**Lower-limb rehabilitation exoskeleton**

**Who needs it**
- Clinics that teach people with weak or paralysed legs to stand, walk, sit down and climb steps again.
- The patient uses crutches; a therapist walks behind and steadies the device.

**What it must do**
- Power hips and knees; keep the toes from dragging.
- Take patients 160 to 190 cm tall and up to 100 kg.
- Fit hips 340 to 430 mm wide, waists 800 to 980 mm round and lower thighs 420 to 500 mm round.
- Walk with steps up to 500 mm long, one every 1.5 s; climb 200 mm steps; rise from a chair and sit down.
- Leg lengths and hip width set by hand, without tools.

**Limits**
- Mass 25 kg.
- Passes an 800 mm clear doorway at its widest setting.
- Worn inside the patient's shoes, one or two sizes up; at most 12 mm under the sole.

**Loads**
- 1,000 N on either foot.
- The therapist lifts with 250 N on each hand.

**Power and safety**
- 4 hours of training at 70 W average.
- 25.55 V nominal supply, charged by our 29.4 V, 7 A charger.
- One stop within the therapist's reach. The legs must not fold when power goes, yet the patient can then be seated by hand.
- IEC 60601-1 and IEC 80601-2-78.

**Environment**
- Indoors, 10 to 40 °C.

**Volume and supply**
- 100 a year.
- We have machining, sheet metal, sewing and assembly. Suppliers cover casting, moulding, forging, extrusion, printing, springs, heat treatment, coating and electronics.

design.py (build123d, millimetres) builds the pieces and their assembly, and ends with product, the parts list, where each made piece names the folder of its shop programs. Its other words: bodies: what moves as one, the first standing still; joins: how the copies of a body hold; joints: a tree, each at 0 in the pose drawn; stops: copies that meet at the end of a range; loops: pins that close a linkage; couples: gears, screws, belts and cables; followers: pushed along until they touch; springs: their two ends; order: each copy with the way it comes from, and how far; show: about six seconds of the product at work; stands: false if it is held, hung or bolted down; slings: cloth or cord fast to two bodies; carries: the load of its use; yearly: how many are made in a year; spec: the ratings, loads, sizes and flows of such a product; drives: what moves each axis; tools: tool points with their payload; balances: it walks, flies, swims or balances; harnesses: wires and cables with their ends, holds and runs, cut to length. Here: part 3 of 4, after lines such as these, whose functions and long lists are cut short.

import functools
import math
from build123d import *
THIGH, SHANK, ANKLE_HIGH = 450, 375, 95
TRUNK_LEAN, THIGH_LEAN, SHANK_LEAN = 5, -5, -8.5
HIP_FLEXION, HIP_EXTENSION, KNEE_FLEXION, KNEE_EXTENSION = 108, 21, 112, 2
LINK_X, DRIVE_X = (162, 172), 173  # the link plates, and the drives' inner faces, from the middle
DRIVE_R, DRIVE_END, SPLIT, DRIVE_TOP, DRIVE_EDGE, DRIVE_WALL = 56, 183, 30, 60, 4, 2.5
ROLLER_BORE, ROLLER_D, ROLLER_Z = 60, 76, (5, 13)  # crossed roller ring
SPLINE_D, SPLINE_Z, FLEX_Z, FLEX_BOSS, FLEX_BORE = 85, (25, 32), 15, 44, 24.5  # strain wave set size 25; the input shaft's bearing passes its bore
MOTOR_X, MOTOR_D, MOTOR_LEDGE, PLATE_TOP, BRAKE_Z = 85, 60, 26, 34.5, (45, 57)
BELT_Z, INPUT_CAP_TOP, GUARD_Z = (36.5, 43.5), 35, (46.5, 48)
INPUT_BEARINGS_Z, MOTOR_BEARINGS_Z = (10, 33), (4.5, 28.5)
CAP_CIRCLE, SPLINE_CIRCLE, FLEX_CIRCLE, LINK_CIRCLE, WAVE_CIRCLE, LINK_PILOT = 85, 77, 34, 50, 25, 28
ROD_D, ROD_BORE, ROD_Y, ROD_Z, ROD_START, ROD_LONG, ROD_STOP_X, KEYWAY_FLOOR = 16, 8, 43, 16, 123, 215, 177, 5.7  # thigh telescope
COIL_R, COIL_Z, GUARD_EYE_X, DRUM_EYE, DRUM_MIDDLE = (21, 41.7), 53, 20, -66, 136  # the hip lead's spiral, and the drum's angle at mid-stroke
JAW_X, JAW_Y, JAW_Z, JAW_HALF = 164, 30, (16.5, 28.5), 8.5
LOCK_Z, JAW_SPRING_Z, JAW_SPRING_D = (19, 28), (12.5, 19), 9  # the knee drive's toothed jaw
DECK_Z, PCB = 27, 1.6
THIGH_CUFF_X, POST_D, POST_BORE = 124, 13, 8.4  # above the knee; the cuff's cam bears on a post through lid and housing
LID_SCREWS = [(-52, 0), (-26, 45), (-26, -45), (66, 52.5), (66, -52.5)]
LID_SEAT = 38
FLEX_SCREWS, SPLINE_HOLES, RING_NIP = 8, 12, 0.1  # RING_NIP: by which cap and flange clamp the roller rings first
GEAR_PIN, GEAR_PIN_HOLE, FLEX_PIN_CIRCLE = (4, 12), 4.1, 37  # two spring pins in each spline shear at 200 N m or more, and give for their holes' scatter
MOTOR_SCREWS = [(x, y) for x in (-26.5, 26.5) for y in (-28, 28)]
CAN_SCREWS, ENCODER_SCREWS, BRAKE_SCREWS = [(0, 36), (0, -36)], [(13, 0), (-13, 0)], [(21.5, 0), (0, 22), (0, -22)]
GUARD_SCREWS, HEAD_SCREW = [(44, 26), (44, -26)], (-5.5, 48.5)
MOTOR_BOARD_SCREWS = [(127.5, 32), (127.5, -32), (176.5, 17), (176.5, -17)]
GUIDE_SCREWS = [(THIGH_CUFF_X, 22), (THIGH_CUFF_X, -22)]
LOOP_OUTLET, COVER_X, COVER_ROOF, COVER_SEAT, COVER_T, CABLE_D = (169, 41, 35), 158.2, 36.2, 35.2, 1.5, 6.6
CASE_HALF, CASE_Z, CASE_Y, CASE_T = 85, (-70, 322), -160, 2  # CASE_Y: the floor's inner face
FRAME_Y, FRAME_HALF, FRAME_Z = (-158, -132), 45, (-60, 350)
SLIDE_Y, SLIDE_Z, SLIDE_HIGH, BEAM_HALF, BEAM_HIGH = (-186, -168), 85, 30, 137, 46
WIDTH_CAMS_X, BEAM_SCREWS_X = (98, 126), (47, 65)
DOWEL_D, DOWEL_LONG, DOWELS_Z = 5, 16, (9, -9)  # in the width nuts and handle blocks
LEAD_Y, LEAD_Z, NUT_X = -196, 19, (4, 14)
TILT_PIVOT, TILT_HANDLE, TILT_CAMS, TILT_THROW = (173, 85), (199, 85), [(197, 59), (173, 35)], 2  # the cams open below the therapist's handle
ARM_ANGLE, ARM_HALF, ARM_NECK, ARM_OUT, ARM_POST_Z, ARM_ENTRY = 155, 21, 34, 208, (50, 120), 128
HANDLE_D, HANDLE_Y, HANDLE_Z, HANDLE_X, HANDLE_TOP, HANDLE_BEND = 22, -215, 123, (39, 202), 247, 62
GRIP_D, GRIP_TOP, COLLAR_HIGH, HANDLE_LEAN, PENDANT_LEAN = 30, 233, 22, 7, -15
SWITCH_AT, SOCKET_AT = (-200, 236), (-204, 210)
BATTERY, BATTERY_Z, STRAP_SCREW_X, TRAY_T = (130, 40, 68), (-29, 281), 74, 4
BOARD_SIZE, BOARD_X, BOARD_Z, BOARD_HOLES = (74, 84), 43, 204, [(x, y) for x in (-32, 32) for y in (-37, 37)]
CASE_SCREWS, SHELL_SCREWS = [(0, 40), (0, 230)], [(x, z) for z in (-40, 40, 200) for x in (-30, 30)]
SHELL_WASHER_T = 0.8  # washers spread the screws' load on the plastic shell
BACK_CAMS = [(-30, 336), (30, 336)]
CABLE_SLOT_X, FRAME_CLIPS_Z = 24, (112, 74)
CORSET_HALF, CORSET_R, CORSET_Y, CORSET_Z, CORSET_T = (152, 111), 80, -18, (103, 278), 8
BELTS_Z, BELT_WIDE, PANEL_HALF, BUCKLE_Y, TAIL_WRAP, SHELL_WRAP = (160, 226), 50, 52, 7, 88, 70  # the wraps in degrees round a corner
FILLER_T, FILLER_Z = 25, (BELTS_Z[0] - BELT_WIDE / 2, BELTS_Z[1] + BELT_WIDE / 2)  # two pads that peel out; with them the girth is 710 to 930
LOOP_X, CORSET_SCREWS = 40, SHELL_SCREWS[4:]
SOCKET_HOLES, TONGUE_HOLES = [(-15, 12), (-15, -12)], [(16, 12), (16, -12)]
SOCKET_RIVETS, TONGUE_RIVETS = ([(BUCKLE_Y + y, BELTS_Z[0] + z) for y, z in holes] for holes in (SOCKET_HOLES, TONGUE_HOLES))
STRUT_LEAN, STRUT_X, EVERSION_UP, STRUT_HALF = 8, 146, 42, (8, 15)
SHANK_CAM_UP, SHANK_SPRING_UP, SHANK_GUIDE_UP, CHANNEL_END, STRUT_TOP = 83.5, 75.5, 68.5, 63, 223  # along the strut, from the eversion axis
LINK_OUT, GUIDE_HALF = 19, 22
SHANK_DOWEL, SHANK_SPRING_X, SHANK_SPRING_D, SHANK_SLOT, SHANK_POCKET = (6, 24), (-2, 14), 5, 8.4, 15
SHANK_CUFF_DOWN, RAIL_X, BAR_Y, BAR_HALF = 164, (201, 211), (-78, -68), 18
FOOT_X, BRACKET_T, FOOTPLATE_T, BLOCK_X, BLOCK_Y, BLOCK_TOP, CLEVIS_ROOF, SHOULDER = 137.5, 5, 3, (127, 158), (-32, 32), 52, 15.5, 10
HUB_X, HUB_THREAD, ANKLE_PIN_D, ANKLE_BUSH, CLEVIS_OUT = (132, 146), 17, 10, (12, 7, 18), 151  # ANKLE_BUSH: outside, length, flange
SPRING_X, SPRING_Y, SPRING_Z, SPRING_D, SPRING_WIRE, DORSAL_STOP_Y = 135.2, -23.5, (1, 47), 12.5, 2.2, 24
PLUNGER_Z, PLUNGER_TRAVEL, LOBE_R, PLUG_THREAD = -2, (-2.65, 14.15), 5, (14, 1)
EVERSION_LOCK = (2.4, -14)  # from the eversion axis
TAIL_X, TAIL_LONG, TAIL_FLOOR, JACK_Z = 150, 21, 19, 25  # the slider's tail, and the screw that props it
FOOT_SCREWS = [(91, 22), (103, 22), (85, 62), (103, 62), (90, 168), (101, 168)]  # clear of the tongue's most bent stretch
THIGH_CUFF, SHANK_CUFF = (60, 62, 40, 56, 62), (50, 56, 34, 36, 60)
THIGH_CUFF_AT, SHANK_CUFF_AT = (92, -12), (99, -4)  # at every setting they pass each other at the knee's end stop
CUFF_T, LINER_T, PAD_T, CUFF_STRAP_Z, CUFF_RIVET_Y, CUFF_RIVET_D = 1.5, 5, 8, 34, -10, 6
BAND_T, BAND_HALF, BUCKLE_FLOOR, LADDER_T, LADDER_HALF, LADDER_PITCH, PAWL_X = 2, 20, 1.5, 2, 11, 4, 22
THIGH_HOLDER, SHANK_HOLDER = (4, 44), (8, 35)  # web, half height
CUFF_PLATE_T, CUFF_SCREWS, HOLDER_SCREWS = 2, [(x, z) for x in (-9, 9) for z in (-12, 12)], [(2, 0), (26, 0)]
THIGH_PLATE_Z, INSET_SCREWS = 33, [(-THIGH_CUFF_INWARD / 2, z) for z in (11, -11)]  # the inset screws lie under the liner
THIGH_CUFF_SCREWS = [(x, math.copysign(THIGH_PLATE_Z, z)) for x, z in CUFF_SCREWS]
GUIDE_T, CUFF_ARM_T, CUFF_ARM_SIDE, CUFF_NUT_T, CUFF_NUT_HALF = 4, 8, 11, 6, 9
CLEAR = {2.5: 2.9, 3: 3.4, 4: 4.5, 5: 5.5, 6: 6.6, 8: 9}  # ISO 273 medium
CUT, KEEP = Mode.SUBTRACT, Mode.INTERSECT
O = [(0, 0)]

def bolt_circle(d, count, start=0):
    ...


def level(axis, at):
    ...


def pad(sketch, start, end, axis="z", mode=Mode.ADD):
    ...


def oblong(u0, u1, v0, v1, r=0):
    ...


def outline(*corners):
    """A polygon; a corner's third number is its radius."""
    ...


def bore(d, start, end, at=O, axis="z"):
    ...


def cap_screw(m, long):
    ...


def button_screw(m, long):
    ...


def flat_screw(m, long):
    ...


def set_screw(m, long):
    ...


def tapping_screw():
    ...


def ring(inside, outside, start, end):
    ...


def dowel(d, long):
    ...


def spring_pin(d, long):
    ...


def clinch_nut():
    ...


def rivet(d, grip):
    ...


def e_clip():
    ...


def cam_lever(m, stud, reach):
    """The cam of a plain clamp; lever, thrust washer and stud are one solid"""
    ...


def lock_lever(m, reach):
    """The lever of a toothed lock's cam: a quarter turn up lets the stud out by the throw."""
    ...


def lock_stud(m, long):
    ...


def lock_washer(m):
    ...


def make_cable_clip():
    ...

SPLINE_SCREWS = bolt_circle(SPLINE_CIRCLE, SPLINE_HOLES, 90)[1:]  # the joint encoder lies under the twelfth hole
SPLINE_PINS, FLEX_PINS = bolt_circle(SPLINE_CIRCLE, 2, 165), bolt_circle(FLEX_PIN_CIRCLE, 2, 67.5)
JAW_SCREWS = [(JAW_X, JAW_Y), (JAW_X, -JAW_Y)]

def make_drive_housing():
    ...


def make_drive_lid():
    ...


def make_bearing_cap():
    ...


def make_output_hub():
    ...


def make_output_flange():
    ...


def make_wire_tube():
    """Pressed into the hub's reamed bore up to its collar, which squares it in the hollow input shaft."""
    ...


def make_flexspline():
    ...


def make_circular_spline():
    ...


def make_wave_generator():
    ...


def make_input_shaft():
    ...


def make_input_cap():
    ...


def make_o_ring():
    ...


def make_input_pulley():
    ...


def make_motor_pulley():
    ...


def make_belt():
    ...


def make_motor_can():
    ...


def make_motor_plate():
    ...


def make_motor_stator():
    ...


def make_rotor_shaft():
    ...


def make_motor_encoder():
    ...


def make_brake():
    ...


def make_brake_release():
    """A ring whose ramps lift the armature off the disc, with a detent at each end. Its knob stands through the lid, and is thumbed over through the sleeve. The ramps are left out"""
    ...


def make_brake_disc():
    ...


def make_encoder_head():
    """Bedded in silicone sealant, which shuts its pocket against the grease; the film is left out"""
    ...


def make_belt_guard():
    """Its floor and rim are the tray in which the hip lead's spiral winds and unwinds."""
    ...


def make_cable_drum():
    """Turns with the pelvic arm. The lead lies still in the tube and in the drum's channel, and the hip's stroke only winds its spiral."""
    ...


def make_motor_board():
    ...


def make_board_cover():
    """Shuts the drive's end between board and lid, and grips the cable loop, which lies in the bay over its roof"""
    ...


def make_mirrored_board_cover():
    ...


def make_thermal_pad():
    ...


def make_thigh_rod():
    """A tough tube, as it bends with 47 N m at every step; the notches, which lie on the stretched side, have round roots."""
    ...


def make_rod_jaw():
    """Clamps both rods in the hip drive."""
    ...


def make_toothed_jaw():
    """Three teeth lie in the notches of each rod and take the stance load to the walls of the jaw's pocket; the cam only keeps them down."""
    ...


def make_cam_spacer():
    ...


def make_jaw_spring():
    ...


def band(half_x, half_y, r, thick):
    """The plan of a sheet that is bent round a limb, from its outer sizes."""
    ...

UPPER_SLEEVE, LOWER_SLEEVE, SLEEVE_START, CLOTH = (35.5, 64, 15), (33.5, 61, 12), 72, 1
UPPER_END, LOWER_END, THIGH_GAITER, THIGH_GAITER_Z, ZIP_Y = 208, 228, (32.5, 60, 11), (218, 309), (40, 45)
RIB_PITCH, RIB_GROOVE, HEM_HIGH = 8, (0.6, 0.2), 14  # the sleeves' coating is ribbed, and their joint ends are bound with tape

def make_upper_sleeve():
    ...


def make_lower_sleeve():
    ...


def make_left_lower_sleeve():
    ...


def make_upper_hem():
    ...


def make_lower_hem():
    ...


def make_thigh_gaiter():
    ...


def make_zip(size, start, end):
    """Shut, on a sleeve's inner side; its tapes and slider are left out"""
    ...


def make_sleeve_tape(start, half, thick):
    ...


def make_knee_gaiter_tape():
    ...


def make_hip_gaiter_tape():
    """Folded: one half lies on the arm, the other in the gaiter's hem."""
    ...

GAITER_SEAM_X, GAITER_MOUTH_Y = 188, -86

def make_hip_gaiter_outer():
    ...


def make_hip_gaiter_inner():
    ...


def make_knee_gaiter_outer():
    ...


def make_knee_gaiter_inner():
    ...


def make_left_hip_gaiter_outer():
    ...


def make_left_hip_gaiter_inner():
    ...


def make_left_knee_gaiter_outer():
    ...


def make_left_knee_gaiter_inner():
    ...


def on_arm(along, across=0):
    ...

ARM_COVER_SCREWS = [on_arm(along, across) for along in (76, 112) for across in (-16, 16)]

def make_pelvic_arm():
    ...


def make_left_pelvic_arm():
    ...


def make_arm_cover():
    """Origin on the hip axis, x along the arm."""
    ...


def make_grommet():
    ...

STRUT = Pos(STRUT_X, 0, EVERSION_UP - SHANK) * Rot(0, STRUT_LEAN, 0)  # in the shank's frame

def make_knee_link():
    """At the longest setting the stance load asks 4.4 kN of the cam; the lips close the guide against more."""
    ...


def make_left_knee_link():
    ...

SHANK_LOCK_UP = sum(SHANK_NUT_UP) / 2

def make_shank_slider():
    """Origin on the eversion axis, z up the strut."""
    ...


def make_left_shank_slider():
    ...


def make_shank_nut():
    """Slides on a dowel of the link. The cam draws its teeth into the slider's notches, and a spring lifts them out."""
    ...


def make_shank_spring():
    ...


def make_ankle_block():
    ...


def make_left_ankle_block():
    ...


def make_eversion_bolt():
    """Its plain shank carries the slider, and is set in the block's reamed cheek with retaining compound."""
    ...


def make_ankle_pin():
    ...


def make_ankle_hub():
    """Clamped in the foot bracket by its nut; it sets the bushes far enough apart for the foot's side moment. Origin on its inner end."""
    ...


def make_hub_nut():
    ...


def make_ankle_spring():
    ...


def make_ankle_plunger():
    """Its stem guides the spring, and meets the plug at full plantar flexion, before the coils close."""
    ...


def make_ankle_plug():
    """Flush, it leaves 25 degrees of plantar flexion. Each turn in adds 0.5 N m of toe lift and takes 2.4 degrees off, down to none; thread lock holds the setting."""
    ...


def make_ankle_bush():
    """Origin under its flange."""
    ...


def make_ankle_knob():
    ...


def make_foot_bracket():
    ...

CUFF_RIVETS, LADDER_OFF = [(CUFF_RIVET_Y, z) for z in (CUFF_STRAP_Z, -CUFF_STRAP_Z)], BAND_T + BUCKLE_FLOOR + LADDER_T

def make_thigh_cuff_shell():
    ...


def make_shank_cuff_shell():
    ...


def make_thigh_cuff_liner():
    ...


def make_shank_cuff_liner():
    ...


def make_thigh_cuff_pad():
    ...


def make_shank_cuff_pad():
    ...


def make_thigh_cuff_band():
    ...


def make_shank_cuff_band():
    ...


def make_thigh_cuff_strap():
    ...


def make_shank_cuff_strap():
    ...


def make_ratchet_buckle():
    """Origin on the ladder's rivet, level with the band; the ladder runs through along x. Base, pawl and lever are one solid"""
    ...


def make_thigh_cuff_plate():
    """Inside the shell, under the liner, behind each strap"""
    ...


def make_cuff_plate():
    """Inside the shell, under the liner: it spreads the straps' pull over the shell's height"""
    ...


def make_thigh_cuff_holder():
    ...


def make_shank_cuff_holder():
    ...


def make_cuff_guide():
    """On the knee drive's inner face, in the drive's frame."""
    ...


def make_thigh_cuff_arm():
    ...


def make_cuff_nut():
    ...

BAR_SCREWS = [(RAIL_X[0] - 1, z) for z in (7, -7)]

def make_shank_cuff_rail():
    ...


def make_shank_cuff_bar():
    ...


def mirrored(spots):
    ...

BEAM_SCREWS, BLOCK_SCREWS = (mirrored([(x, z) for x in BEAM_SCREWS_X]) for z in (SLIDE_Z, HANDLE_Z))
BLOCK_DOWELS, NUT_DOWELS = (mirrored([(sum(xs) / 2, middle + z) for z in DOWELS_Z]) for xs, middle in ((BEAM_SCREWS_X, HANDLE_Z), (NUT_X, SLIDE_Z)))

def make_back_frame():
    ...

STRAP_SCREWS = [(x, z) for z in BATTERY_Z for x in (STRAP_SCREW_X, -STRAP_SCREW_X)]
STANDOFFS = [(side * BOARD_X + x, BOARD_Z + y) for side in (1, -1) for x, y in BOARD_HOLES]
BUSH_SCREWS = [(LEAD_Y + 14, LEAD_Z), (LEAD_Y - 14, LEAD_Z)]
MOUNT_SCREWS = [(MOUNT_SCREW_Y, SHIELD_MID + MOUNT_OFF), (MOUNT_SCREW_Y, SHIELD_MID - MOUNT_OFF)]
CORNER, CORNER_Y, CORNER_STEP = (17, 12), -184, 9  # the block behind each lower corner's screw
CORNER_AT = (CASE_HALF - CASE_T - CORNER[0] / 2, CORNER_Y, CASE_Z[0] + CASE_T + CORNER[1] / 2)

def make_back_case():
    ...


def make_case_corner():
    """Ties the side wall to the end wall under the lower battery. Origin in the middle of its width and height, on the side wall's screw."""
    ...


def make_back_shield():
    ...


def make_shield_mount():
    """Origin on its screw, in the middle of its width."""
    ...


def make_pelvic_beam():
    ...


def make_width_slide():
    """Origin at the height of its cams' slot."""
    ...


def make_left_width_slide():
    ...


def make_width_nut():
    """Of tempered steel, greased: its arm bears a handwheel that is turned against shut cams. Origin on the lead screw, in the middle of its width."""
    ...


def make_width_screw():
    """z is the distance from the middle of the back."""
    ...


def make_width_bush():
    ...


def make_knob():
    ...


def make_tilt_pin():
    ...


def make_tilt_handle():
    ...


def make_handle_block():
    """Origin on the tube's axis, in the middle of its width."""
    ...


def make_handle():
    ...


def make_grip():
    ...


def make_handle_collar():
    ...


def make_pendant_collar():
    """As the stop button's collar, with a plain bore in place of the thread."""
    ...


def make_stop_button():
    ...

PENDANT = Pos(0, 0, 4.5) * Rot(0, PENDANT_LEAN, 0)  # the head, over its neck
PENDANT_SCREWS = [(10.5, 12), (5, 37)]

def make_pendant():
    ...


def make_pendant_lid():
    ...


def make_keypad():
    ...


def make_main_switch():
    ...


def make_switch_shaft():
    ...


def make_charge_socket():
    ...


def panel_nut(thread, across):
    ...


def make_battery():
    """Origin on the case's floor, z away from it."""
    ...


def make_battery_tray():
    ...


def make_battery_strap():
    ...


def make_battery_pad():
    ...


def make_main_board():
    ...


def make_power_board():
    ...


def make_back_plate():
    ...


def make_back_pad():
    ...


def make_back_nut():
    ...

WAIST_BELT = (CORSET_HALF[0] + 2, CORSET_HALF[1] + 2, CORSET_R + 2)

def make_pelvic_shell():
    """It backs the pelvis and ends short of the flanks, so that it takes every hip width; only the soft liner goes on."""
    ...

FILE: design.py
def make_pelvic_liner():
    with BuildPart() as p:
        pad(band(*CORSET_HALF, CORSET_R, CORSET_T), -50, CORSET_Z[0] - 3)
        pad(outline((-120, -50), (-22, -50), (28, 0, 30), (28, CORSET_Z[0] - 3, 10), (-120, CORSET_Z[0] - 3)), -160, 160, "x", KEEP)
        bore(11, -120, 0, SHELL_SCREWS, "y")
    return p.part


def make_corset():
    with BuildPart() as p:
        pad(band(*CORSET_HALF, CORSET_R, 2), *CORSET_Z)
        pad(oblong(14 - PANEL_HALF, PANEL_HALF - 14, 0, 120), *CORSET_Z, mode=CUT)
        bore(CLEAR[4], -120, 0, CORSET_SCREWS, "y")
        bore(4.2, -160, 160, SOCKET_RIVETS, "x")
        bore(9, -160, 160, TONGUE_RIVETS, "x")
    return p.part


CORSET_LINER, PANEL_LINER = ((CORSET_HALF[0] - t, CORSET_HALF[1] - t, CORSET_R - t) for t in (2, 4))
WING_Y = CORSET_HALF[1] - CORSET_R  # where the panel's wings end


def make_corset_liner():
    with BuildPart() as p:
        pad(band(*CORSET_LINER, CORSET_T - 2), *CORSET_Z)
        pad(oblong(-160, 160, WING_Y - 1, 120), *CORSET_Z, mode=CUT)
        bore(9, -160, 160, SOCKET_RIVETS, "x")
        bore(9, -120, 0, CORSET_SCREWS, "y")
    return p.part


def panel_layer(size, thick):
    pad(band(*size, thick), *CORSET_Z)
    pad(oblong(-160, 160, WING_Y, 120), *CORSET_Z, mode=KEEP)
    pad(oblong(-PANEL_HALF, PANEL_HALF, CORSET_Z[0] - 24, CORSET_Z[1], 8), size[1] - thick, size[1], "y")


def make_corset_panel():
    with BuildPart() as p:
        panel_layer(CORSET_LINER, 2)
    return p.part


def make_panel_liner():
    with BuildPart() as p:
        panel_layer(PANEL_LINER, CORSET_T - 4)
    return p.part


FILLER = tuple(v - CORSET_T for v in (*CORSET_HALF, CORSET_R))


def filler(start, end):
    with BuildPart() as p:
        pad(band(*FILLER, FILLER_T), *FILLER_Z)
        pad(oblong(-160, 160, start, end), *FILLER_Z, mode=KEEP)
    return p.part


def make_corset_filler():
    return filler(-120, WING_Y - 1)


def make_panel_filler():
    return filler(WING_Y, 120)


def make_corset_plate():
    with BuildPart() as p:
        pad(oblong(-40, 40, -30, 30, 10), 0, 2)
        bore(CLEAR[4], 0, 2, [(x, 0) for x, _ in CORSET_SCREWS])
    return p.part


def waist_belt(start_y, rivets=()):
    """The right half, up to its loop; the left one is the same upside down."""
    with BuildPart() as p:
        pad(band(*WAIST_BELT, 2), -BELT_WIDE / 2, BELT_WIDE / 2)
        pad(oblong(LOOP_X + 16, 160, start_y, 120), -BELT_WIDE / 2, BELT_WIDE / 2, mode=KEEP)
        if rivets:
            bore(4.2, 0, 160, [(BUCKLE_Y + y, z) for y, z in rivets], "x")
    return p.part


def make_upper_belt():
    return waist_belt(-120)


def make_lower_belt():
    return waist_belt(BUCKLE_Y + 8, TONGUE_HOLES)


def make_belt_loop():
    with BuildPart() as p:
        pad(oblong(-11, 11, -30, 30, 5), -0.9, 0.9)
        pad(oblong(-8.5, 8.5, -27, 27, 2), -1, 1, mode=CUT)
    return p.part


LOOP_TILT = Rot(0, -12, 0)


def round_the_loop(wide, *corners):
    loop = make_belt_loop()
    with BuildPart() as p:
        pad(outline(*corners), -wide / 2, wide / 2, "y")
        add(LOOP_TILT * loop, mode=CUT)
    return p.part


def make_loop_tab():
    return round_the_loop(40, (-30, -3), (-13, -3), (-11, -3.7), (-7.6, -3.1), (-8, -0.4), (-11.4, -0.9), (-14, -2), (-30, -2))


def make_belt_tail():
    """Sewn to the belt's end, drawn through the loop and folded back; its hooks hold on the belt and on its own pile."""
    start = CORSET_HALF[0] - CORSET_R - LOOP_X
    fold = round_the_loop(48, (start, 1), (16, 1), (11.4, 0.6), (7.8, 0.1), (7.2, 3.3), (10.8, 4.1), (16, 3), (start, 3))
    with BuildPart() as p:
        add(fold)
        revolve(level("x", start) * oblong(-24, 24, 1, 3).face(), Axis((start, 0, 1 - WAIST_BELT[2]), (0, 1, 0)), TAIL_WRAP)
    return p.part


def make_belt_buckle():
    """Shut: the socket is riveted to the corset, the tongue to the belt. Both are one solid"""
    with BuildPart() as p:
        pad(oblong(-24, 24, -29, 29, 8), -2, 9)
        fillet(p.edges().group_by(Axis.Z)[-1], 3)
        pad(oblong(7, 8, -30, 30), 7, 9, mode=CUT)
        pad(oblong(7, 25, -30, 30), -2, 0, mode=CUT)
        bore(22, -2, 9, [(-5, 35), (-5, -35)])
        for holes, floor in ((SOCKET_HOLES, 1), (TONGUE_HOLES, 3)):
            bore(4.2, -2, 9, holes)
            bore(8, floor, 9, holes)
    return p.part


# ======== Places
OUT, IN, FRONT, BACK, UP, DOWN = (1, 0, 0), (-1, 0, 0), (0, 1, 0), (0, -1, 0), (0, 0, 1), (0, 0, -1)
OVER = Rot(180, 0, 0)


def frame(origin, z, x):
    return Plane(origin, x_dir=x, z_dir=z).location


def on(frames, places):
    return [a * b for a in frames for b in places]


def spots(at, z, turn=Rot()):
    return [Pos(x, y, z) * turn for x, y in at]


def across_y(at, y, way):
    return [frame((x, y, z), way, OUT) for x, z in at]


def pair(*right, turn=Rot()):
    """Places on the right side, then the same on the left."""
    other = lambda v: (-v.X, v.Y, v.Z)
    return [*right, *[frame(other(p.origin), other(p.z_dir), other(p.x_dir)) * turn for p in map(Plane, right)]]


FOOT = Pos(0, -50, 0)
ANKLE = FOOT * Pos(0, 0, ANKLE_HIGH) * Rot(SHANK_LEAN, 0, 0)
SHIN = ANKLE * Pos(0, 0, SHANK)
LOWER = SHIN * Rot(THIGH_LEAN - SHANK_LEAN, 0, 0)
UPPER = LOWER * Pos(0, 0, THIGH)
TRUNK = UPPER * Rot(TRUNK_LEAN - THIGH_LEAN, 0, 0)
WAIST = TRUNK * Pos(0, CORSET_Y, 0)
ALONG_ARM = (0, *on_arm(1))
SLEEVE_X = DRIVE_X + DRIVE_TOP / 2

# Drives and cuffs are listed as right thigh or hip, left thigh or hip, right knee or shank, left knee or shank.
DRIVES = pair(UPPER * frame((DRIVE_X, 0, 0), OUT, DOWN)) + pair(LOWER * frame((DRIVE_X, 0, 0), OUT, UP))
OUTPUTS = pair(TRUNK * frame((DRIVE_X, 0, 0), OUT, ALONG_ARM)) + pair(SHIN * frame((DRIVE_X, 0, 0), OUT, DOWN))
DRUMS = [hip * Rot(0, 0, DRUM_MIDDLE + side * (TRUNK_LEAN - THIGH_LEAN + (HIP_FLEXION - HIP_EXTENSION) / 2)) for hip, side in zip(DRIVES, (1, -1))]
MOTORS = on(DRIVES, [Pos(MOTOR_X, 0, 0)])
THIGH_LOCKS = pair(DRIVES[2] * frame((JAW_X, -JAW_Y, 0), UP, FRONT))
THIGH_CAMS = on(THIGH_LOCKS, [Pos(0, 0, DRIVE_TOP + 1)])
UPPER_SLEEVES, LOWER_SLEEVES = pair(UPPER * frame((SLEEVE_X, 0, 0), DOWN, OUT)), pair(LOWER * Pos(SLEEVE_X, 0, 0), turn=OVER)
CUFFS = pair(LOWER * Pos(*THIGH_CUFF_AT, THIGH_CUFF_X), turn=OVER) + pair(SHIN * Pos(*SHANK_CUFF_AT, -SHANK_CUFF_DOWN), turn=OVER)
CUFF_SIZES = [THIGH_CUFF] * 2 + [SHANK_CUFF] * 2
HOLDERS = [cuff * frame((0, -size[1], 0), BACK, OUT) for cuff, size in zip(CUFFS, CUFF_SIZES)]
STRAP_LEVELS = [Pos(0, 0, CUFF_STRAP_Z), Pos(0, 0, -CUFF_STRAP_Z)]
RAILS = pair(SHIN * Pos(0, 0, -SHANK_CUFF_DOWN), turn=OVER)
STRUTS = pair(SHIN * STRUT)
SHANK_CAMS = on(STRUTS, [frame((LINK_OUT, 0, SHANK_CAM_UP), OUT, DOWN)])
ANKLE_PINS = pair(ANKLE * frame((BLOCK_X[0], 0, 0), IN, DOWN))
ANKLE_HUBS = pair(FOOT * frame((HUB_X[0], 0, ANKLE_HIGH), OUT, UP))
ARM_COVERS = pair(TRUNK * frame((LINK_X[0], 0, 0), IN, ALONG_ARM))
LEADS = pair(TRUNK * frame((0, LEAD_Y, LEAD_Z), OUT, DOWN))
HANDLES = pair(TRUNK * Pos(0, HANDLE_Y, HANDLE_Z) * Rot(HANDLE_LEAN, 0, 0))
COLLARS = pair(HANDLES[0] * Pos(HANDLE_X[1], 0, GRIP_TOP - HANDLE_Z))
NECK = COLLARS[0] * Pos(0, 0, COLLAR_HIGH)
SWITCH, SOCKET = TRUNK * frame((CASE_HALF, *SWITCH_AT), OUT, UP), TRUNK * frame((-CASE_HALF, *SOCKET_AT), IN, UP)
KNOBS = on(LEADS, [Pos(0, 0, CASE_HALF + 8.1)]) + [SWITCH * Pos(0, 0, 8)]
BATTERIES = on([TRUNK], across_y([(0, z) for z in BATTERY_Z], CASE_Y, BACK))
CASE_CORNERS = [TRUNK * Pos(side * CORNER_AT[0], *CORNER_AT[1:]) for side in (1, -1)]
SHELL_WASHERS = on([TRUNK], across_y(SHELL_SCREWS[:4], FRAME_Y[1] + 3, FRONT))
LOOP_TABS = [WAIST * frame((side * LOOP_X, WAIST_BELT[1] - 1, z), FRONT, (side, 0, 0)) for z in BELTS_Z for side in (1, -1)]
MAIN_BOARD, POWER_BOARD = on([TRUNK], across_y(mirrored([(BOARD_X, BOARD_Z)]), CASE_Y + CASE_T - 8, BACK))


def on_cuffs(side, off):
    """At each strap's rivet on the cuffs' inner (-1) or outer (1) side, so far off the shell."""
    return [cuff * z * frame((side * (size[0] + off), CUFF_RIVET_Y, 0), (side, 0, 0), FRONT) for cuff, size in zip(CUFFS, CUFF_SIZES) for z in STRAP_LEVELS]


def on_lower_sleeves(start, end):
    """The left one is the right one upside down."""
    return [LOWER_SLEEVES[0], LOWER_SLEEVES[1] * Pos(0, 0, -start - end)]


PLACES = {
    "Back frame": [TRUNK],
    "Back case": [TRUNK],
    "Case screw": on([TRUNK], across_y(CASE_SCREWS, CASE_Y, BACK)),
    "Case corner": CASE_CORNERS,
    "Corner screw": pair(*on(CASE_CORNERS[:1], [frame((CORNER[0] / 2 + CASE_T, 0, 0), OUT, UP), frame((0, -CORNER_STEP, -CORNER[1] / 2 - CASE_T), DOWN, OUT)])),
    "Floor nut": on([TRUNK], across_y(STRAP_SCREWS, CASE_Y + CASE_T, FRONT)),
    "Wall nut": pair(*on([TRUNK], [frame((CASE_HALF - CASE_T, *s), IN, UP) for s in BUSH_SCREWS])),
    "Standoff": on([TRUNK], across_y(STANDOFFS, CASE_Y + CASE_T, BACK)),
    "Main board": [MAIN_BOARD],
    "Power board": [POWER_BOARD],
    "Back board screw": on([MAIN_BOARD, POWER_BOARD], spots(BOARD_HOLES, PCB)),
    "Battery": BATTERIES,
    "Battery pad": on(BATTERIES, [Pos(0, 0, BATTERY[1] - 1)]),
    "Battery tray": BATTERIES,
    "Battery strap": on(BATTERIES, [Pos(0, 0, TRAY_T)]),
    "Strap screw": on([TRUNK], across_y(STRAP_SCREWS, CASE_Y - TRAY_T - 1, BACK)),
    "Main switch": [SWITCH],
    "Switch shaft": [SWITCH],
    "Switch nut": [SWITCH],
    "Charge socket": [SOCKET],
    "Socket nut": [SOCKET * Pos(0, 0, -CASE_T) * OVER],
    "Back shield": [TRUNK],
    "Shield mount": [TRUNK * Pos(side * (CASE_HALF - CASE_T - 7), *s) * Rot(0, turn, 0) for side in (1, -1) for s, turn in zip(MOUNT_SCREWS, (0, 180))],
    "Mount insert": pair(*on([TRUNK], [frame((CASE_HALF - CASE_T, *s), OUT, UP) for s in MOUNT_SCREWS])),
    "Shield screw": pair(*on([TRUNK], [frame((CASE_HALF + washer, *s), OUT, UP) for s, washer in zip(MOUNT_SCREWS, (0, 1))])),
    "Shield washer": pair(TRUNK * frame((CASE_HALF, *MOUNT_SCREWS[1]), OUT, UP)),
    "Pelvic beam": [TRUNK],
    "Beam screw": on([TRUNK], across_y(BEAM_SCREWS, SLIDE_Y[1], BACK)),
    "Width slide": [TRUNK * Pos(0, 0, SLIDE_Z)],
    "Left width slide": [TRUNK * Pos(0, 0, SLIDE_Z)],
    "Width cam": pair(*[TRUNK * frame((x, SLIDE_Y[0], SLIDE_Z), BACK, DOWN) for x in WIDTH_CAMS_X]),
    "Width nut": [TRUNK * Pos(side * sum(NUT_X) / 2, LEAD_Y, LEAD_Z) for side in (1, -1)],
    "Width nut screw": pair(*on([TRUNK], across_y([(sum(NUT_X) / 2, SLIDE_Z)], SLIDE_Y[0] - 8, BACK))),
    "Nut dowel": on([TRUNK], across_y(NUT_DOWELS, SLIDE_Y[0] + DOWEL_LONG / 2, BACK)),
    "Width screw": LEADS,
    "Width bush": on(LEADS, [Pos(0, 0, CASE_HALF)]),
    "Bush screw": pair(*on([TRUNK], [frame((CASE_HALF + 8, *s), OUT, UP) for s in BUSH_SCREWS])),
    "Knob": KNOBS,
    "Knob set screw": on(KNOBS, [frame((9.5, 0, 4.5), OUT, UP)]),
    "Handle block": [TRUNK * Pos(side * sum(BEAM_SCREWS_X) / 2, HANDLE_Y, HANDLE_Z) for side in (1, -1)],
    "Block screw": on([TRUNK], across_y(BLOCK_SCREWS, FRAME_Y[1] - 14, FRONT)),
    "Block dowel": on([TRUNK], across_y(BLOCK_DOWELS, FRAME_Y[0] + 7, BACK)),
    "Handle": HANDLES,
    "Handle screw": on(HANDLES, spots([(x, 0) for x in BEAM_SCREWS_X], 15)),
    "Grip": HANDLES,
    "Handle collar": COLLARS[1:],
    "Pendant collar": COLLARS[:1],
    "Emergency stop button": [COLLARS[1] * Pos(0, 0, COLLAR_HIGH)],
    "Pendant": [NECK],
    "Pendant lid": [NECK * PENDANT],
    "Pendant screw": [NECK * PENDANT * frame((13, *s), OUT, UP) for s in PENDANT_SCREWS],
    "Keypad": [NECK * PENDANT],
    "Back plate": [TRUNK],
    "Back pad": [TRUNK],
    "Back nut": [TRUNK * frame((0, FRAME_Y[1] + 3, BACK_CAMS[0][1]), FRONT, OUT)],
    "Back cam": [TRUNK * frame((x, FRAME_Y[1] - 6, z), BACK, IN) for x, z in BACK_CAMS],

    "Frame clip": pair(*[TRUNK * frame((CABLE_SLOT_X, FRAME_Y[1] - 6, z), BACK, UP) for z in FRAME_CLIPS_Z]),
    "Pelvic shell": [WAIST],
    "Shell washer": SHELL_WASHERS,
    "Shell screw": on(SHELL_WASHERS, [Pos(0, 0, SHELL_WASHER_T)]),
    "Pelvic liner": [WAIST],
    "Corset": [WAIST],
    "Corset plate": [TRUNK * frame((0, FRAME_Y[1] + 5, CORSET_SCREWS[0][1]), FRONT, OUT)],
    "Corset screw": on([TRUNK], across_y(CORSET_SCREWS, FRAME_Y[1] + 7, FRONT)),
    "Corset liner": [WAIST],
    "Corset panel": [WAIST],
    "Panel liner": [WAIST],
    "Corset filler": [WAIST],
    "Panel filler": [WAIST],
    "Lower belt": [WAIST * Pos(0, 0, BELTS_Z[0]) * Rot(0, turn, 0) for turn in (0, 180)],
    "Upper belt": [WAIST * Pos(0, 0, BELTS_Z[1]) * Rot(0, turn, 0) for turn in (0, 180)],
    "Belt loop": on(LOOP_TABS, [LOOP_TILT]),
    "Loop tab": LOOP_TABS,
    "Belt tail": LOOP_TABS,
    "Belt buckle": pair(WAIST * frame((WAIST_BELT[0], BUCKLE_Y, BELTS_Z[0]), OUT, FRONT)),
    "Buckle rivet": pair(*[WAIST * frame((WAIST_BELT[0] + floor, *s), OUT, FRONT) for rivets, floor in ((SOCKET_RIVETS, 1), (TONGUE_RIVETS, 3)) for s in rivets]),
    "Pelvic arm": [TRUNK],
    "Left pelvic arm": [TRUNK],
    "Tilt pin": pair(*on([TRUNK], across_y([TILT_PIVOT], SLIDE_Y[0] - 0.2, BACK))),
    "Tilt handle": pair(*on([TRUNK], across_y([TILT_HANDLE], SLIDE_Y[0], BACK))),
    "Tilt set screw": pair(TRUNK * frame((TILT_HANDLE[0] + 13, sum(SLIDE_Y) / 2, SLIDE_Z), OUT, UP)),
    "Tilt cam": pair(*[TRUNK * frame((x, SLIDE_Y[0], z), BACK, IN) * Rot(0, 0, turn) for (x, z), turn in zip(TILT_CAMS, (0, 35))]),
    "Arm cover": ARM_COVERS,
    "Arm cover screw": pair(*[TRUNK * frame((LINK_X[0] - 1, *s), IN, UP) for s in ARM_COVER_SCREWS]),
    "Grommet": on(ARM_COVERS, [Pos(ARM_ENTRY, 0, 0)]),
    "Drive housing": DRIVES,
    "Drive lid": DRIVES,
    "Lid screw": on(DRIVES, spots(LID_SCREWS, LID_SEAT)),
    "Output bearing outer ring": DRIVES,
    "Output bearing inner ring": OUTPUTS,
    "Bearing cap": DRIVES,
    "Bearing cap screw": on(DRIVES, spots(bolt_circle(CAP_CIRCLE, 6), 0, OVER)),
    "Lip seal": DRIVES,
    "Output hub": OUTPUTS,
    "Output flange": OUTPUTS,
    "Flange screw": on(OUTPUTS, spots(bolt_circle(LINK_CIRCLE, 2), -1, OVER)),
    "Link screw": on(OUTPUTS, spots(bolt_circle(LINK_CIRCLE, 6, 30), -5.8, OVER)),
    "Wire tube": DRUMS + OUTPUTS[2:],
    "Joint encoder ring": OUTPUTS,
    "Joint encoder head": DRIVES,
    "Encoder head screw": on(DRIVES, spots([HEAD_SCREW], SPLIT)),
    "Flexspline": OUTPUTS,
    "Flexspline screw": on(OUTPUTS, spots(bolt_circle(FLEX_CIRCLE, FLEX_SCREWS), 18)),
    "Flexspline spring pin": on(OUTPUTS, spots(FLEX_PINS, 6)),
    "Circular spline": DRIVES,
    "Spline spring pin": on(DRIVES, spots(SPLINE_PINS, 19.5)),
    "Wave generator": DRIVES,
    "Wave generator screw": on(DRIVES, spots(bolt_circle(WAVE_CIRCLE, 3), 30)),
    "Input shaft": DRIVES,
    "Input bearing outer ring": on(DRIVES, [Pos(0, 0, z) for z in INPUT_BEARINGS_Z]),
    "Input bearing inner ring": on(DRIVES, [Pos(0, 0, z) for z in INPUT_BEARINGS_Z]),
    "Input cap": DRIVES,
    "O-ring": on(DRIVES, [Pos(0, 0, SPLINE_Z[1] + 0.6)]),
    "Spline screw": on(DRIVES, spots(SPLINE_SCREWS, INPUT_CAP_TOP)),
    "Input pulley": DRIVES,
    "Input pulley set screw": on(DRIVES, [frame((-15, 0, 42.2), IN, UP)]),
    "Toothed belt": DRIVES,
    "Motor pulley": MOTORS,
    "Motor pulley set screw": on(MOTORS, [frame((-11.5, 0, 40), IN, UP)]),
    "Motor can": MOTORS,
    "Motor plate": MOTORS,
    "Motor can screw": on(MOTORS, spots(CAN_SCREWS, PLATE_TOP)),
    "Motor screw": on(MOTORS, spots(MOTOR_SCREWS, PLATE_TOP)),
    "Motor stator": MOTORS,
    "Motor rotor": MOTORS,
    "Rotor shaft": MOTORS,
    "Motor bearing outer ring": on(MOTORS, [Pos(0, 0, z) for z in MOTOR_BEARINGS_Z]),
    "Motor bearing inner ring": on(MOTORS, [Pos(0, 0, z) for z in MOTOR_BEARINGS_Z]),
    "Motor encoder": MOTORS,
    "Motor encoder ring": MOTORS,
    "Motor encoder screw": on(MOTORS, spots(ENCODER_SCREWS, PLATE_TOP)),
    "Brake": MOTORS,
    "Brake disc": MOTORS,
    "Brake release": MOTORS,
    "Brake screw": on(MOTORS, spots(BRAKE_SCREWS, BRAKE_Z[1])),
    "Belt guard": DRIVES,
    "Guard screw": on(DRIVES, spots(GUARD_SCREWS, GUARD_Z[1])),
    "Cable drum": DRUMS,
    "Motor board": on(DRIVES, [Pos(0, 0, SPLIT)]),
    "Thermal pad": DRIVES,
    "Motor board screw": on(DRIVES, spots(MOTOR_BOARD_SCREWS[:2], SPLIT + PCB)),
    "Board cover": DRIVES[1:3],
    "Mirrored board cover": DRIVES[::3],
    "Board cover screw": on(DRIVES, spots(MOTOR_BOARD_SCREWS[2:], COVER_SEAT)),
    "Thigh rod": on(DRIVES[:2], [frame((ROD_START, y, ROD_Z), OUT, DOWN) for y in (ROD_Y, -ROD_Y)]),
    "Rod stop screw": on(DRIVES, spots([(ROD_STOP_X, ROD_Y), (ROD_STOP_X, -ROD_Y)], 0, OVER)),
    "Rod jaw": on(DRIVES[:2], [Pos(JAW_X, 0, 0)]),
    "Jaw screw": on(DRIVES[:2], spots(JAW_SCREWS, JAW_Z[1])),
    "Toothed jaw": [drive * Pos(JAW_X, 0, 0) * Rot(0, 0, turn) for drive, turn in zip(DRIVES[2:], (180, 0))],
    "Jaw spring": on(THIGH_LOCKS, [Pos(0, 0, JAW_SPRING_Z[0])]),
    "Cam spacer": THIGH_LOCKS,
    "Thigh cam": THIGH_CAMS,
    "Thigh cam stud": THIGH_CAMS,
    "Thigh cam washer": THIGH_CAMS,
    "Upper sleeve": UPPER_SLEEVES,
    "Lower sleeve": [LOWER * Pos(SLEEVE_X, 0, 0)],
    "Left lower sleeve": [LOWER * Pos(-SLEEVE_X, 0, 0)],
    "Upper hem": on(UPPER_SLEEVES, [Pos(0, 0, SLEEVE_START + HEM_HIGH / 2) * Rot(0, 0, turn) for turn in (0, 180)]),
    "Lower hem": pair(*[LOWER_SLEEVES[0] * Pos(0, 0, SLEEVE_START + HEM_HIGH / 2) * Rot(0, 0, turn) for turn in (0, 180)]),
    "Thigh gaiter": on_lower_sleeves(*THIGH_GAITER_Z),
    "Upper zip": UPPER_SLEEVES,
    "Lower zip": on_lower_sleeves(SLEEVE_START, LOWER_END),
    "Gaiter zip": on_lower_sleeves(*THIGH_GAITER_Z),
    "Upper sleeve tape": DRIVES[:2],
    "Lower sleeve tape": DRIVES[2:],
    "Hip gaiter outer": [UPPER],
    "Hip gaiter inner": [UPPER],
    "Left hip gaiter outer": [UPPER],
    "Left hip gaiter inner": [UPPER],
    "Knee gaiter outer": [LOWER],
    "Knee gaiter inner": [LOWER],
    "Left knee gaiter outer": [LOWER],
    "Left knee gaiter inner": [LOWER],
    "Hip gaiter tape": [TRUNK * frame((side * GAITER_SEAM_X, *on_arm(95, -ARM_HALF)), (0, *on_arm(0, -1)), OUT) for side in (1, -1)],
    "Knee gaiter tape": pair(SHIN * frame((GAITER_SEAM_X, 22.45, -125), (0, 110, -18), OUT)),
    "Cuff guide": DRIVES[2:],
    "Cuff guide screw": on(DRIVES[2:], spots(GUIDE_SCREWS, -GUIDE_T, OVER)),
    "Thigh cuff arm": pair(LOWER * Pos(0, 0, THIGH_CUFF_X), turn=OVER),
    "Thigh cuff cam": pair(DRIVES[2] * frame((THIGH_CUFF_X, 0, DRIVE_TOP), UP, FRONT)),
    "Cuff nut": on(DRIVES[2:], spots([(THIGH_CUFF_X, 0)], CUFF_NUT_T - GUIDE_T - CUFF_ARM_SIDE, OVER)),
    "Thigh cuff holder": HOLDERS[:2],
    "Shank cuff holder": HOLDERS[2:],
    "Shank holder screw": on(HOLDERS[2:], spots(HOLDER_SCREWS, SHANK_HOLDER[0] + 7.6)),
    "Shank holder washer": on(HOLDERS[2:], spots(HOLDER_SCREWS, SHANK_HOLDER[0] + 6)),
    "Thigh holder screw": on(HOLDERS[:2], spots(INSET_SCREWS, 0, OVER)),
    "Thigh cuff plate": on(HOLDERS[:2], spots([(0, THIGH_PLATE_Z), (0, -THIGH_PLATE_Z)], -CUFF_T, OVER)),
    "Cuff plate": on(HOLDERS[2:], spots(O, -CUFF_T, OVER)),
    "Thigh cuff screw": on(HOLDERS[:2], spots(THIGH_CUFF_SCREWS, -CUFF_T - CUFF_PLATE_T, OVER)),
    "Shank cuff screw": on(HOLDERS[2:], spots(CUFF_SCREWS, -CUFF_T - CUFF_PLATE_T, OVER)),
    "Thigh cuff shell": CUFFS[:2],
    "Thigh cuff liner": CUFFS[:2],
    "Thigh cuff pad": on(CUFFS[:2], STRAP_LEVELS),
    "Thigh cuff band": on(CUFFS[:2], STRAP_LEVELS),
    "Thigh cuff strap": on(CUFFS[:2], STRAP_LEVELS),
    "Shank cuff shell": CUFFS[2:],
    "Shank cuff liner": CUFFS[2:],
    "Shank cuff pad": on(CUFFS[2:], STRAP_LEVELS),
    "Shank cuff band": on(CUFFS[2:], STRAP_LEVELS),
    "Shank cuff strap": on(CUFFS[2:], STRAP_LEVELS),
    "Ratchet buckle": on_cuffs(-1, BAND_T),
    "Ladder rivet": on_cuffs(-1, LADDER_OFF),
    "Band rivet": on_cuffs(1, BAND_T),
    "Knee link": [SHIN],
    "Left knee link": [SHIN],
    "Shank cuff rail": RAILS,
    "Shank cuff bar": RAILS,
    "Cuff bar screw": on(RAILS, across_y(BAR_SCREWS, BAR_Y[0] + 4, BACK)),
    "Shank cuff cam": on(RAILS, [frame((RAIL_X[1] - 2, 0, 0), OUT, BACK)]),
    "Shank slider": [SHIN * STRUT],
    "Left shank slider": [STRUTS[1] * Rot(0, 0, 180)],
    "Shank nut": on(STRUTS, [frame((0, 0, SHANK_LOCK_UP), IN, UP)]),
    "Shank spring": on(STRUTS, [frame((SHANK_SPRING_X[1], 0, SHANK_SPRING_UP), IN, UP)]),
    "Shank cam": SHANK_CAMS,
    "Shank cam stud": SHANK_CAMS,
    "Shank cam washer": SHANK_CAMS,
    "Shank dowel": on(STRUTS, [frame((LINK_OUT - SHANK_DOWEL[1] - 0.5, 0, SHANK_GUIDE_UP), OUT, UP)]),
    "Ankle block": [ANKLE],
    "Left ankle block": [ANKLE],
    "Eversion bolt": pair(*on([ANKLE], across_y([(STRUT_X, EVERSION_UP)], BLOCK_Y[0], BACK))),
    "Ankle knob": pair(*on([ANKLE], across_y([(STRUT_X, EVERSION_UP)], STRUT_HALF[1], FRONT))),
    "Eversion stop screw": pair(*on(STRUTS[:1], across_y([EVERSION_LOCK], BLOCK_Y[0], BACK))),
    "Eversion jack screw": pair(ANKLE * frame((TAIL_X + 10, 0, JACK_Z), OUT, UP)),
    "Dorsal stop screw": pair(ANKLE * Pos(FOOT_X, DORSAL_STOP_Y, 29.2)),
    "Ankle plug": pair(ANKLE * Pos(SPRING_X, SPRING_Y, SPRING_Z[1])),
    "Ankle spring": pair(ANKLE * Pos(SPRING_X, SPRING_Y, SPRING_Z[0])),
    "Ankle plunger": pair(ANKLE * Pos(SPRING_X, SPRING_Y, PLUNGER_Z)),
    "Ankle pin": ANKLE_PINS,
    "Ankle clip": on(ANKLE_PINS, [Pos(0, 0, BLOCK_X[0] - CLEVIS_OUT - 1.05)]),
    "Ankle hub": ANKLE_HUBS,
    "Hub nut": on(ANKLE_HUBS, [Pos(0, 0, FOOT_X + BRACKET_T / 2 - HUB_X[0])]),
    "Ankle bush": pair(*[FOOT * frame((x, 0, ANKLE_HIGH), way, UP) for x, way in zip(HUB_X, (IN, OUT))]),
    "Foot bracket": [FOOT],
    "Left foot bracket": [FOOT],
    "Footplate": [FOOT * Pos(0, 0, BRACKET_T)],
    "Left footplate": [FOOT * Pos(0, 0, BRACKET_T)],
    "Footplate screw": pair(*on([FOOT], spots(FOOT_SCREWS, BRACKET_T + FOOTPLATE_T))),
    "Insole": pair(FOOT * Pos(0, 0, BRACKET_T + FOOTPLATE_T + 1), turn=OVER),
}


def copies(name, piece):
    return [place * piece for place in PLACES[name]]


if __name__ == "__main__":
    assembly = Compound(children=[
        *copies("Back frame", make_back_frame()),  # Back frame
        *copies("Back case", make_back_case()),  # Back case
        *copies("Case screw", button_screw(4, 10)),  # Case screw
        *copies("Case corner", make_case_corner()),  # Case corner
        *copies("Corner screw", button_screw(3, 10)),  # Corner screw
        *copies("Floor nut", clinch_nut()),  # Floor nut
        *copies("Wall nut", clinch_nut()),  # Wall nut
        *copies("Standoff", ring(3, 4.2, 0, 8)),  # Standoff
        *copies("Main board", make_main_board()),  # Main board
        *copies("Power board", make_power_board()),  # Power board
        *copies("Back board screw", button_screw(3, 6)),  # Back board screw
        *copies("Battery", make_battery()),  # Battery
        *copies("Battery pad", make_battery_pad()),  # Battery pad
        *copies("Battery tray", make_battery_tray()),  # Battery tray
        *copies("Battery strap", make_battery_strap()),  # Battery strap
        *copies("Strap screw", button_screw(3, 10)),  # Strap screw
        *copies("Main switch", make_main_switch()),  # Main switch
        *copies("Switch shaft", make_switch_shaft()),  # Switch shaft
        *copies("Switch nut", panel_nut(10, 14)),  # Switch nut
        *copies("Charge socket", make_charge_socket()),  # Charge socket
        *copies("Socket nut", panel_nut(16, 19)),  # Socket nut
        *copies("Back shield", make_back_shield()),  # Back shield
        *copies("Shield mount", make_shield_mount()),  # Shield mount
        *copies("Mount insert", ring(4, 5, -6, 0)),  # Mount insert
        *copies("Shield screw", button_screw(4, 10)),  # Shield screw
        *copies("Shield washer", ring(4.3, 16, 0, 1)),  # Shield washer
        *copies("Pelvic beam", make_pelvic_beam()),  # Pelvic beam
        *copies("Beam screw", flat_screw(6, 20)),  # Beam screw
        *copies("Width slide", make_width_slide()),  # Width slide
        *copies("Left width slide", make_left_width_slide()),  # Left width slide
        *copies("Width cam", cam_lever(6, 25, 44)),  # Width cam
        *copies("Width nut", make_width_nut()),  # Width nut
        *copies("Width nut screw", cap_screw(4, 16)),  # Width nut screw
        *copies("Nut dowel", dowel(DOWEL_D, DOWEL_LONG)),  # Nut dowel
        *copies("Width screw", make_width_screw()),  # Width screw
        *copies("Width bush", make_width_bush()),  # Width bush
        *copies("Bush screw", flat_screw(3, 12)),  # Bush screw
        *copies("Knob", make_knob()),  # Knob
        *copies("Knob set screw", set_screw(4, 6)),  # Knob set screw
        *copies("Handle block", make_handle_block()),  # Handle block
        *copies("Block screw", cap_screw(6, 25)),  # Block screw
        *copies("Block dowel", dowel(DOWEL_D, DOWEL_LONG)),  # Block dowel
        *copies("Handle", make_handle()),  # Handle
        *copies("Handle screw", button_screw(5, 30)),  # Handle screw
        *copies("Grip", make_grip()),  # Grip
        *copies("Handle collar", make_handle_collar()),  # Handle collar
        *copies("Pendant collar", make_pendant_collar()),  # Pendant collar
        *copies("Emergency stop button", make_stop_button()),  # Emergency stop button
        *copies("Pendant", make_pendant()),  # Pendant
        *copies("Pendant lid", make_pendant_lid()),  # Pendant lid
        *copies("Pendant screw", tapping_screw()),  # Pendant screw
        *copies("Keypad", make_keypad()),  # Keypad
        *copies("Back plate", make_back_plate()),  # Back plate
        *copies("Back pad", make_back_pad()),  # Back pad
        *copies("Back nut", make_back_nut()),  # Back nut
        *copies("Back cam", cam_lever(6, 15, 45)),  # Back cam
        *copies("Frame clip", make_cable_clip()),  # Frame clip
        *copies("Pelvic shell", make_pelvic_shell()),  # Pelvic shell
        *copies("Shell washer", ring(4.3, 9, 0, SHELL_WASHER_T)),  # Shell washer
        *copies("Shell screw", button_screw(4, 10)),  # Shell screw
        *copies("Pelvic liner", make_pelvic_liner()),  # Pelvic liner
        *copies("Corset", make_corset()),  # Corset
        *copies("Corset plate", make_corset_plate()),  # Corset plate
        *copies("Corset screw", button_screw(4, 16)),  # Corset screw
        *copies("Corset liner", make_corset_liner()),  # Corset liner
        *copies("Corset panel", make_corset_panel()),  # Corset panel
        *copies("Panel liner", make_panel_liner()),  # Panel liner
        *copies("Corset filler", make_corset_filler()),  # Corset filler
        *copies("Panel filler", make_panel_filler()),  # Panel filler
        *copies("Lower belt", make_lower_belt()),  # Lower belt
        *copies("Upper belt", make_upper_belt()),  # Upper belt
        *copies("Belt loop", make_belt_loop()),  # Belt loop
        *copies("Loop tab", make_loop_tab()),  # Loop tab
        *copies("Belt tail", make_belt_tail()),  # Belt tail
        *copies("Belt buckle", make_belt_buckle()),  # Belt buckle
        *copies("Buckle rivet", rivet(4, 5)),  # Buckle rivet
        *copies("Pelvic arm", make_pelvic_arm()),  # Pelvic arm
        *copies("Left pelvic arm", make_left_pelvic_arm()),  # Left pelvic arm
        *copies("Tilt pin", make_tilt_pin()),  # Tilt pin
        *copies("Tilt handle", make_tilt_handle()),  # Tilt handle
        *copies("Tilt set screw", set_screw(4, 6)),  # Tilt set screw
        *copies("Tilt cam", cam_lever(8, 30, 60)),  # Tilt cam
        *copies("Arm cover", make_arm_cover()),  # Arm cover
        *copies("Arm cover screw", button_screw(3, 6)),  # Arm cover screw
        *copies("Grommet", make_grommet()),  # Grommet
        *copies("Drive housing", make_drive_housing()),  # Drive housing
        *copies("Drive lid", make_drive_lid()),  # Drive lid
        *copies("Lid screw", cap_screw(3, 16)),  # Lid screw
        *copies("Output bearing outer ring", ring(68, ROLLER_D, *ROLLER_Z)),  # Output bearing outer ring
        *copies("Output bearing inner ring", ring(ROLLER_BORE, 67.6, *ROLLER_Z)),  # Output bearing inner ring
        *copies("Bearing cap", make_bearing_cap()),  # Bearing cap
        *copies("Bearing cap screw", flat_screw(3, 10)),  # Bearing cap screw
        *copies("Lip seal", ring(63, 71, 0, 4)),  # Lip seal
        *copies("Output hub", make_output_hub()),  # Output hub
        *copies("Output flange", make_output_flange()),  # Output flange
        *copies("Flange screw", flat_screw(3, 12)),  # Flange screw
        *copies("Link screw", cap_screw(5, 20)),  # Link screw
        *copies("Wire tube", make_wire_tube()),  # Wire tube
        *copies("Joint encoder ring", ring(64.04, 68, 13.5, 16.8)),  # Joint encoder ring
        *copies("Joint encoder head", make_encoder_head()),  # Joint encoder head
        *copies("Encoder head screw", cap_screw(2.5, 20)),  # Encoder head screw
        *copies("Flexspline", make_flexspline()),  # Flexspline
        *copies("Flexspline screw", button_screw(5, 12)),  # Flexspline screw
        *copies("Flexspline spring pin", spring_pin(*GEAR_PIN)),  # Flexspline spring pin
        *copies("Circular spline", make_circular_spline()),  # Circular spline
        *copies("Spline spring pin", spring_pin(*GEAR_PIN)),  # Spline spring pin
        *copies("Wave generator", make_wave_generator()),  # Wave generator
        *copies("Wave generator screw", flat_screw(3, 8)),  # Wave generator screw
        *copies("Input shaft", make_input_shaft()),  # Input shaft
        *copies("Input bearing outer ring", ring(18.3, 24, 0, 5)),  # Input bearing outer ring
        *copies("Input bearing inner ring", ring(15, 17.9, 0, 5)),  # Input bearing inner ring
        *copies("Input cap", make_input_cap()),  # Input cap
        *copies("O-ring", make_o_ring()),  # O-ring
        *copies("Spline screw", flat_screw(3, 16)),  # Spline screw
        *copies("Input pulley", make_input_pulley()),  # Input pulley
        *copies("Input pulley set screw", set_screw(3, 8)),  # Input pulley set screw
        *copies("Toothed belt", make_belt()),  # Toothed belt
        *copies("Motor pulley", make_motor_pulley()),  # Motor pulley
        *copies("Motor pulley set screw", set_screw(3, 8)),  # Motor pulley set screw
        *copies("Motor can", make_motor_can()),  # Motor can
        *copies("Motor plate", make_motor_plate()),  # Motor plate
        *copies("Motor can screw", flat_screw(3, 8)),  # Motor can screw
        *copies("Motor screw", button_screw(4, 16)),  # Motor screw
        *copies("Motor stator", make_motor_stator()),  # Motor stator
        *copies("Motor rotor", ring(20, 38, 12, 23)),  # Motor rotor
        *copies("Rotor shaft", make_rotor_shaft()),  # Rotor shaft
        *copies("Motor bearing outer ring", ring(11, 16, 0, 5)),  # Motor bearing outer ring
        *copies("Motor bearing inner ring", ring(8, 10.6, 0, 5)),  # Motor bearing inner ring
        *copies("Motor encoder", make_motor_encoder()),  # Motor encoder
        *copies("Motor encoder ring", ring(10, 16, 25.5, 28)),  # Motor encoder ring
        *copies("Motor encoder screw", flat_screw(3, 10)),  # Motor encoder screw
        *copies("Brake", make_brake()),  # Brake
        *copies("Brake disc", make_brake_disc()),  # Brake disc
        *copies("Brake release", make_brake_release()),  # Brake release
        *copies("Brake screw", flat_screw(3, 16)),  # Brake screw
        *copies("Belt guard", make_belt_guard()),  # Belt guard
        *copies("Guard screw", cap_screw(3, 25)),  # Guard screw
        *copies("Cable drum", make_cable_drum()),  # Cable drum
        *copies("Motor board", make_motor_board()),  # Motor board
        *copies("Thermal pad", make_thermal_pad()),  # Thermal pad
        *copies("Motor board screw", button_screw(3, 6)),  # Motor board screw
        *copies("Board cover", make_board_cover()),  # Board cover
        *copies("Mirrored board cover", make_mirrored_board_cover()),  # Mirrored board cover
        *copies("Board cover screw", button_screw(3, 10)),  # Board cover screw
        *copies("Thigh rod", make_thigh_rod()),  # Thigh rod
        *copies("Rod stop screw", set_screw(4, 10)),  # Rod stop screw
        *copies("Rod jaw", make_rod_jaw()),  # Rod jaw
        *copies("Jaw screw", button_screw(6, 25)),  # Jaw screw
        *copies("Toothed jaw", make_toothed_jaw()),  # Toothed jaw
        *copies("Jaw spring", make_jaw_spring()),  # Jaw spring
        *copies("Cam spacer", make_cam_spacer()),  # Cam spacer
        *copies("Thigh cam", lock_lever(6, 52)),  # Thigh cam
        *copies("Thigh cam stud", lock_stud(6, 60)),  # Thigh cam stud
        *copies("Thigh cam washer", lock_washer(6)),  # Thigh cam washer
        *copies("Upper sleeve", make_upper_sleeve()),  # Upper sleeve
        *copies("Lower sleeve", make_lower_sleeve()),  # Lower sleeve
        *copies("Left lower sleeve", make_left_lower_sleeve()),  # Left lower sleeve
        *copies("Upper hem", make_upper_hem()),  # Upper hem
        *copies("Lower hem", make_lower_hem()),  # Lower hem
        *copies("Thigh gaiter", make_thigh_gaiter()),  # Thigh gaiter
        *copies("Upper zip", make_zip(UPPER_SLEEVE, SLEEVE_START, UPPER_END)),  # Upper zip
        *copies("Lower zip", make_zip(LOWER_SLEEVE, SLEEVE_START, LOWER_END)),  # Lower zip
        *copies("Gaiter zip", make_zip(THIGH_GAITER, *THIGH_GAITER_Z)),  # Gaiter zip
        *copies("Upper sleeve tape", make_sleeve_tape(30, 40, 3.4)),  # Upper sleeve tape
        *copies("Lower sleeve tape", make_sleeve_tape(85, 25, 2.5)),  # Lower sleeve tape
        *copies("Hip gaiter outer", make_hip_gaiter_outer()),  # Hip gaiter outer
        *copies("Hip gaiter inner", make_hip_gaiter_inner()),  # Hip gaiter inner
        *copies("Left hip gaiter outer", make_left_hip_gaiter_outer()),  # Left hip gaiter outer
        *copies("Left hip gaiter inner", make_left_hip_gaiter_inner()),  # Left hip gaiter inner
        *copies("Knee gaiter outer", make_knee_gaiter_outer()),  # Knee gaiter outer
        *copies("Knee gaiter inner", make_knee_gaiter_inner()),  # Knee gaiter inner
        *copies("Left knee gaiter outer", make_left_knee_gaiter_outer()),  # Left knee gaiter outer
        *copies("Left knee gaiter inner", make_left_knee_gaiter_inner()),  # Left knee gaiter inner
        *copies("Hip gaiter tape", make_hip_gaiter_tape()),  # Hip gaiter tape
        *copies("Knee gaiter tape", make_knee_gaiter_tape()),  # Knee gaiter tape
        *copies("Cuff guide", make_cuff_guide()),  # Cuff guide
        *copies("Cuff guide screw", flat_screw(4, 12)),  # Cuff guide screw
        *copies("Thigh cuff arm", make_thigh_cuff_arm()),  # Thigh cuff arm
        *copies("Thigh cuff cam", cam_lever(8, 75, 80)),  # Thigh cuff cam
        *copies("Cuff nut", make_cuff_nut()),  # Cuff nut
        *copies("Thigh cuff holder", make_thigh_cuff_holder()),  # Thigh cuff holder
        *copies("Shank cuff holder", make_shank_cuff_holder()),  # Shank cuff holder
        *copies("Shank holder screw", button_screw(6, 14)),  # Shank holder screw
        *copies("Shank holder washer", ring(6.4, 18, 0, 1.6)),  # Shank holder washer
        *copies("Thigh holder screw", button_screw(5, 12)),  # Thigh holder screw
        *copies("Thigh cuff plate", make_thigh_cuff_plate()),  # Thigh cuff plate
        *copies("Cuff plate", make_cuff_plate()),  # Cuff plate
        *copies("Thigh cuff screw", button_screw(4, 10)),  # Thigh cuff screw
        *copies("Shank cuff screw", button_screw(4, 10)),  # Shank cuff screw
        *copies("Thigh cuff shell", make_thigh_cuff_shell()),  # Thigh cuff shell
        *copies("Thigh cuff liner", make_thigh_cuff_liner()),  # Thigh cuff liner
        *copies("Thigh cuff pad", make_thigh_cuff_pad()),  # Thigh cuff pad
        *copies("Thigh cuff band", make_thigh_cuff_band()),  # Thigh cuff band
        *copies("Thigh cuff strap", make_thigh_cuff_strap()),  # Thigh cuff strap
        *copies("Shank cuff shell", make_shank_cuff_shell()),  # Shank cuff shell
        *copies("Shank cuff liner", make_shank_cuff_liner()),  # Shank cuff liner
        *copies("Shank cuff pad", make_shank_cuff_pad()),  # Shank cuff pad
        *copies("Shank cuff band", make_shank_cuff_band()),  # Shank cuff band
        *copies("Shank cuff strap", make_shank_cuff_strap()),  # Shank cuff strap
        *copies("Ratchet buckle", make_ratchet_buckle()),  # Ratchet buckle
        *copies("Ladder rivet", rivet(CUFF_RIVET_D, CUFF_T + LADDER_OFF)),  # Ladder rivet
        *copies("Band rivet", rivet(CUFF_RIVET_D, CUFF_T + BAND_T)),  # Band rivet
        *copies("Knee link", make_knee_link()),  # Knee link
        *copies("Left knee link", make_left_knee_link()),  # Left knee link
        *copies("Shank cuff rail", make_shank_cuff_rail()),  # Shank cuff rail
        *copies("Shank cuff bar", make_shank_cuff_bar()),  # Shank cuff bar
        *copies("Cuff bar screw", button_screw(5, 16)),  # Cuff bar screw
        *copies("Shank cuff cam", cam_lever(8, 20, 80)),  # Shank cuff cam
        *copies("Shank slider", make_shank_slider()),  # Shank slider
        *copies("Left shank slider", make_left_shank_slider()),  # Left shank slider
        *copies("Shank nut", make_shank_nut()),  # Shank nut
        *copies("Shank spring", make_shank_spring()),  # Shank spring
        *copies("Shank cam", lock_lever(8, 64)),  # Shank cam
        *copies("Shank cam stud", lock_stud(8, 25)),  # Shank cam stud
        *copies("Shank cam washer", lock_washer(8)),  # Shank cam washer
        *copies("Shank dowel", dowel(*SHANK_DOWEL)),  # Shank dowel
        *copies("Ankle block", make_ankle_block()),  # Ankle block
        *copies("Left ankle block", make_left_ankle_block()),  # Left ankle block
        *copies("Eversion bolt", make_eversion_bolt()),  # Eversion bolt
        *copies("Ankle knob", make_ankle_knob()),  # Ankle knob
        *copies("Eversion stop screw", button_screw(4, 25)),  # Eversion stop screw

        *copies("Eversion jack screw", set_screw(8, 10)),  # Eversion jack screw
        *copies("Dorsal stop screw", set_screw(8, 16)),  # Dorsal stop screw
        *copies("Ankle plug", make_ankle_plug()),  # Ankle plug
        *copies("Ankle spring", make_ankle_spring()),  # Ankle spring
        *copies("Ankle plunger", make_ankle_plunger()),  # Ankle plunger
        *copies("Ankle pin", make_ankle_pin()),  # Ankle pin
        *copies("Ankle clip", e_clip()),  # Ankle clip
        *copies("Ankle hub", make_ankle_hub()),  # Ankle hub
        *copies("Hub nut", make_hub_nut()),  # Hub nut
        *copies("Ankle bush", make_ankle_bush()),  # Ankle bush
        *copies("Foot bracket", make_foot_bracket()),  # Foot bracket
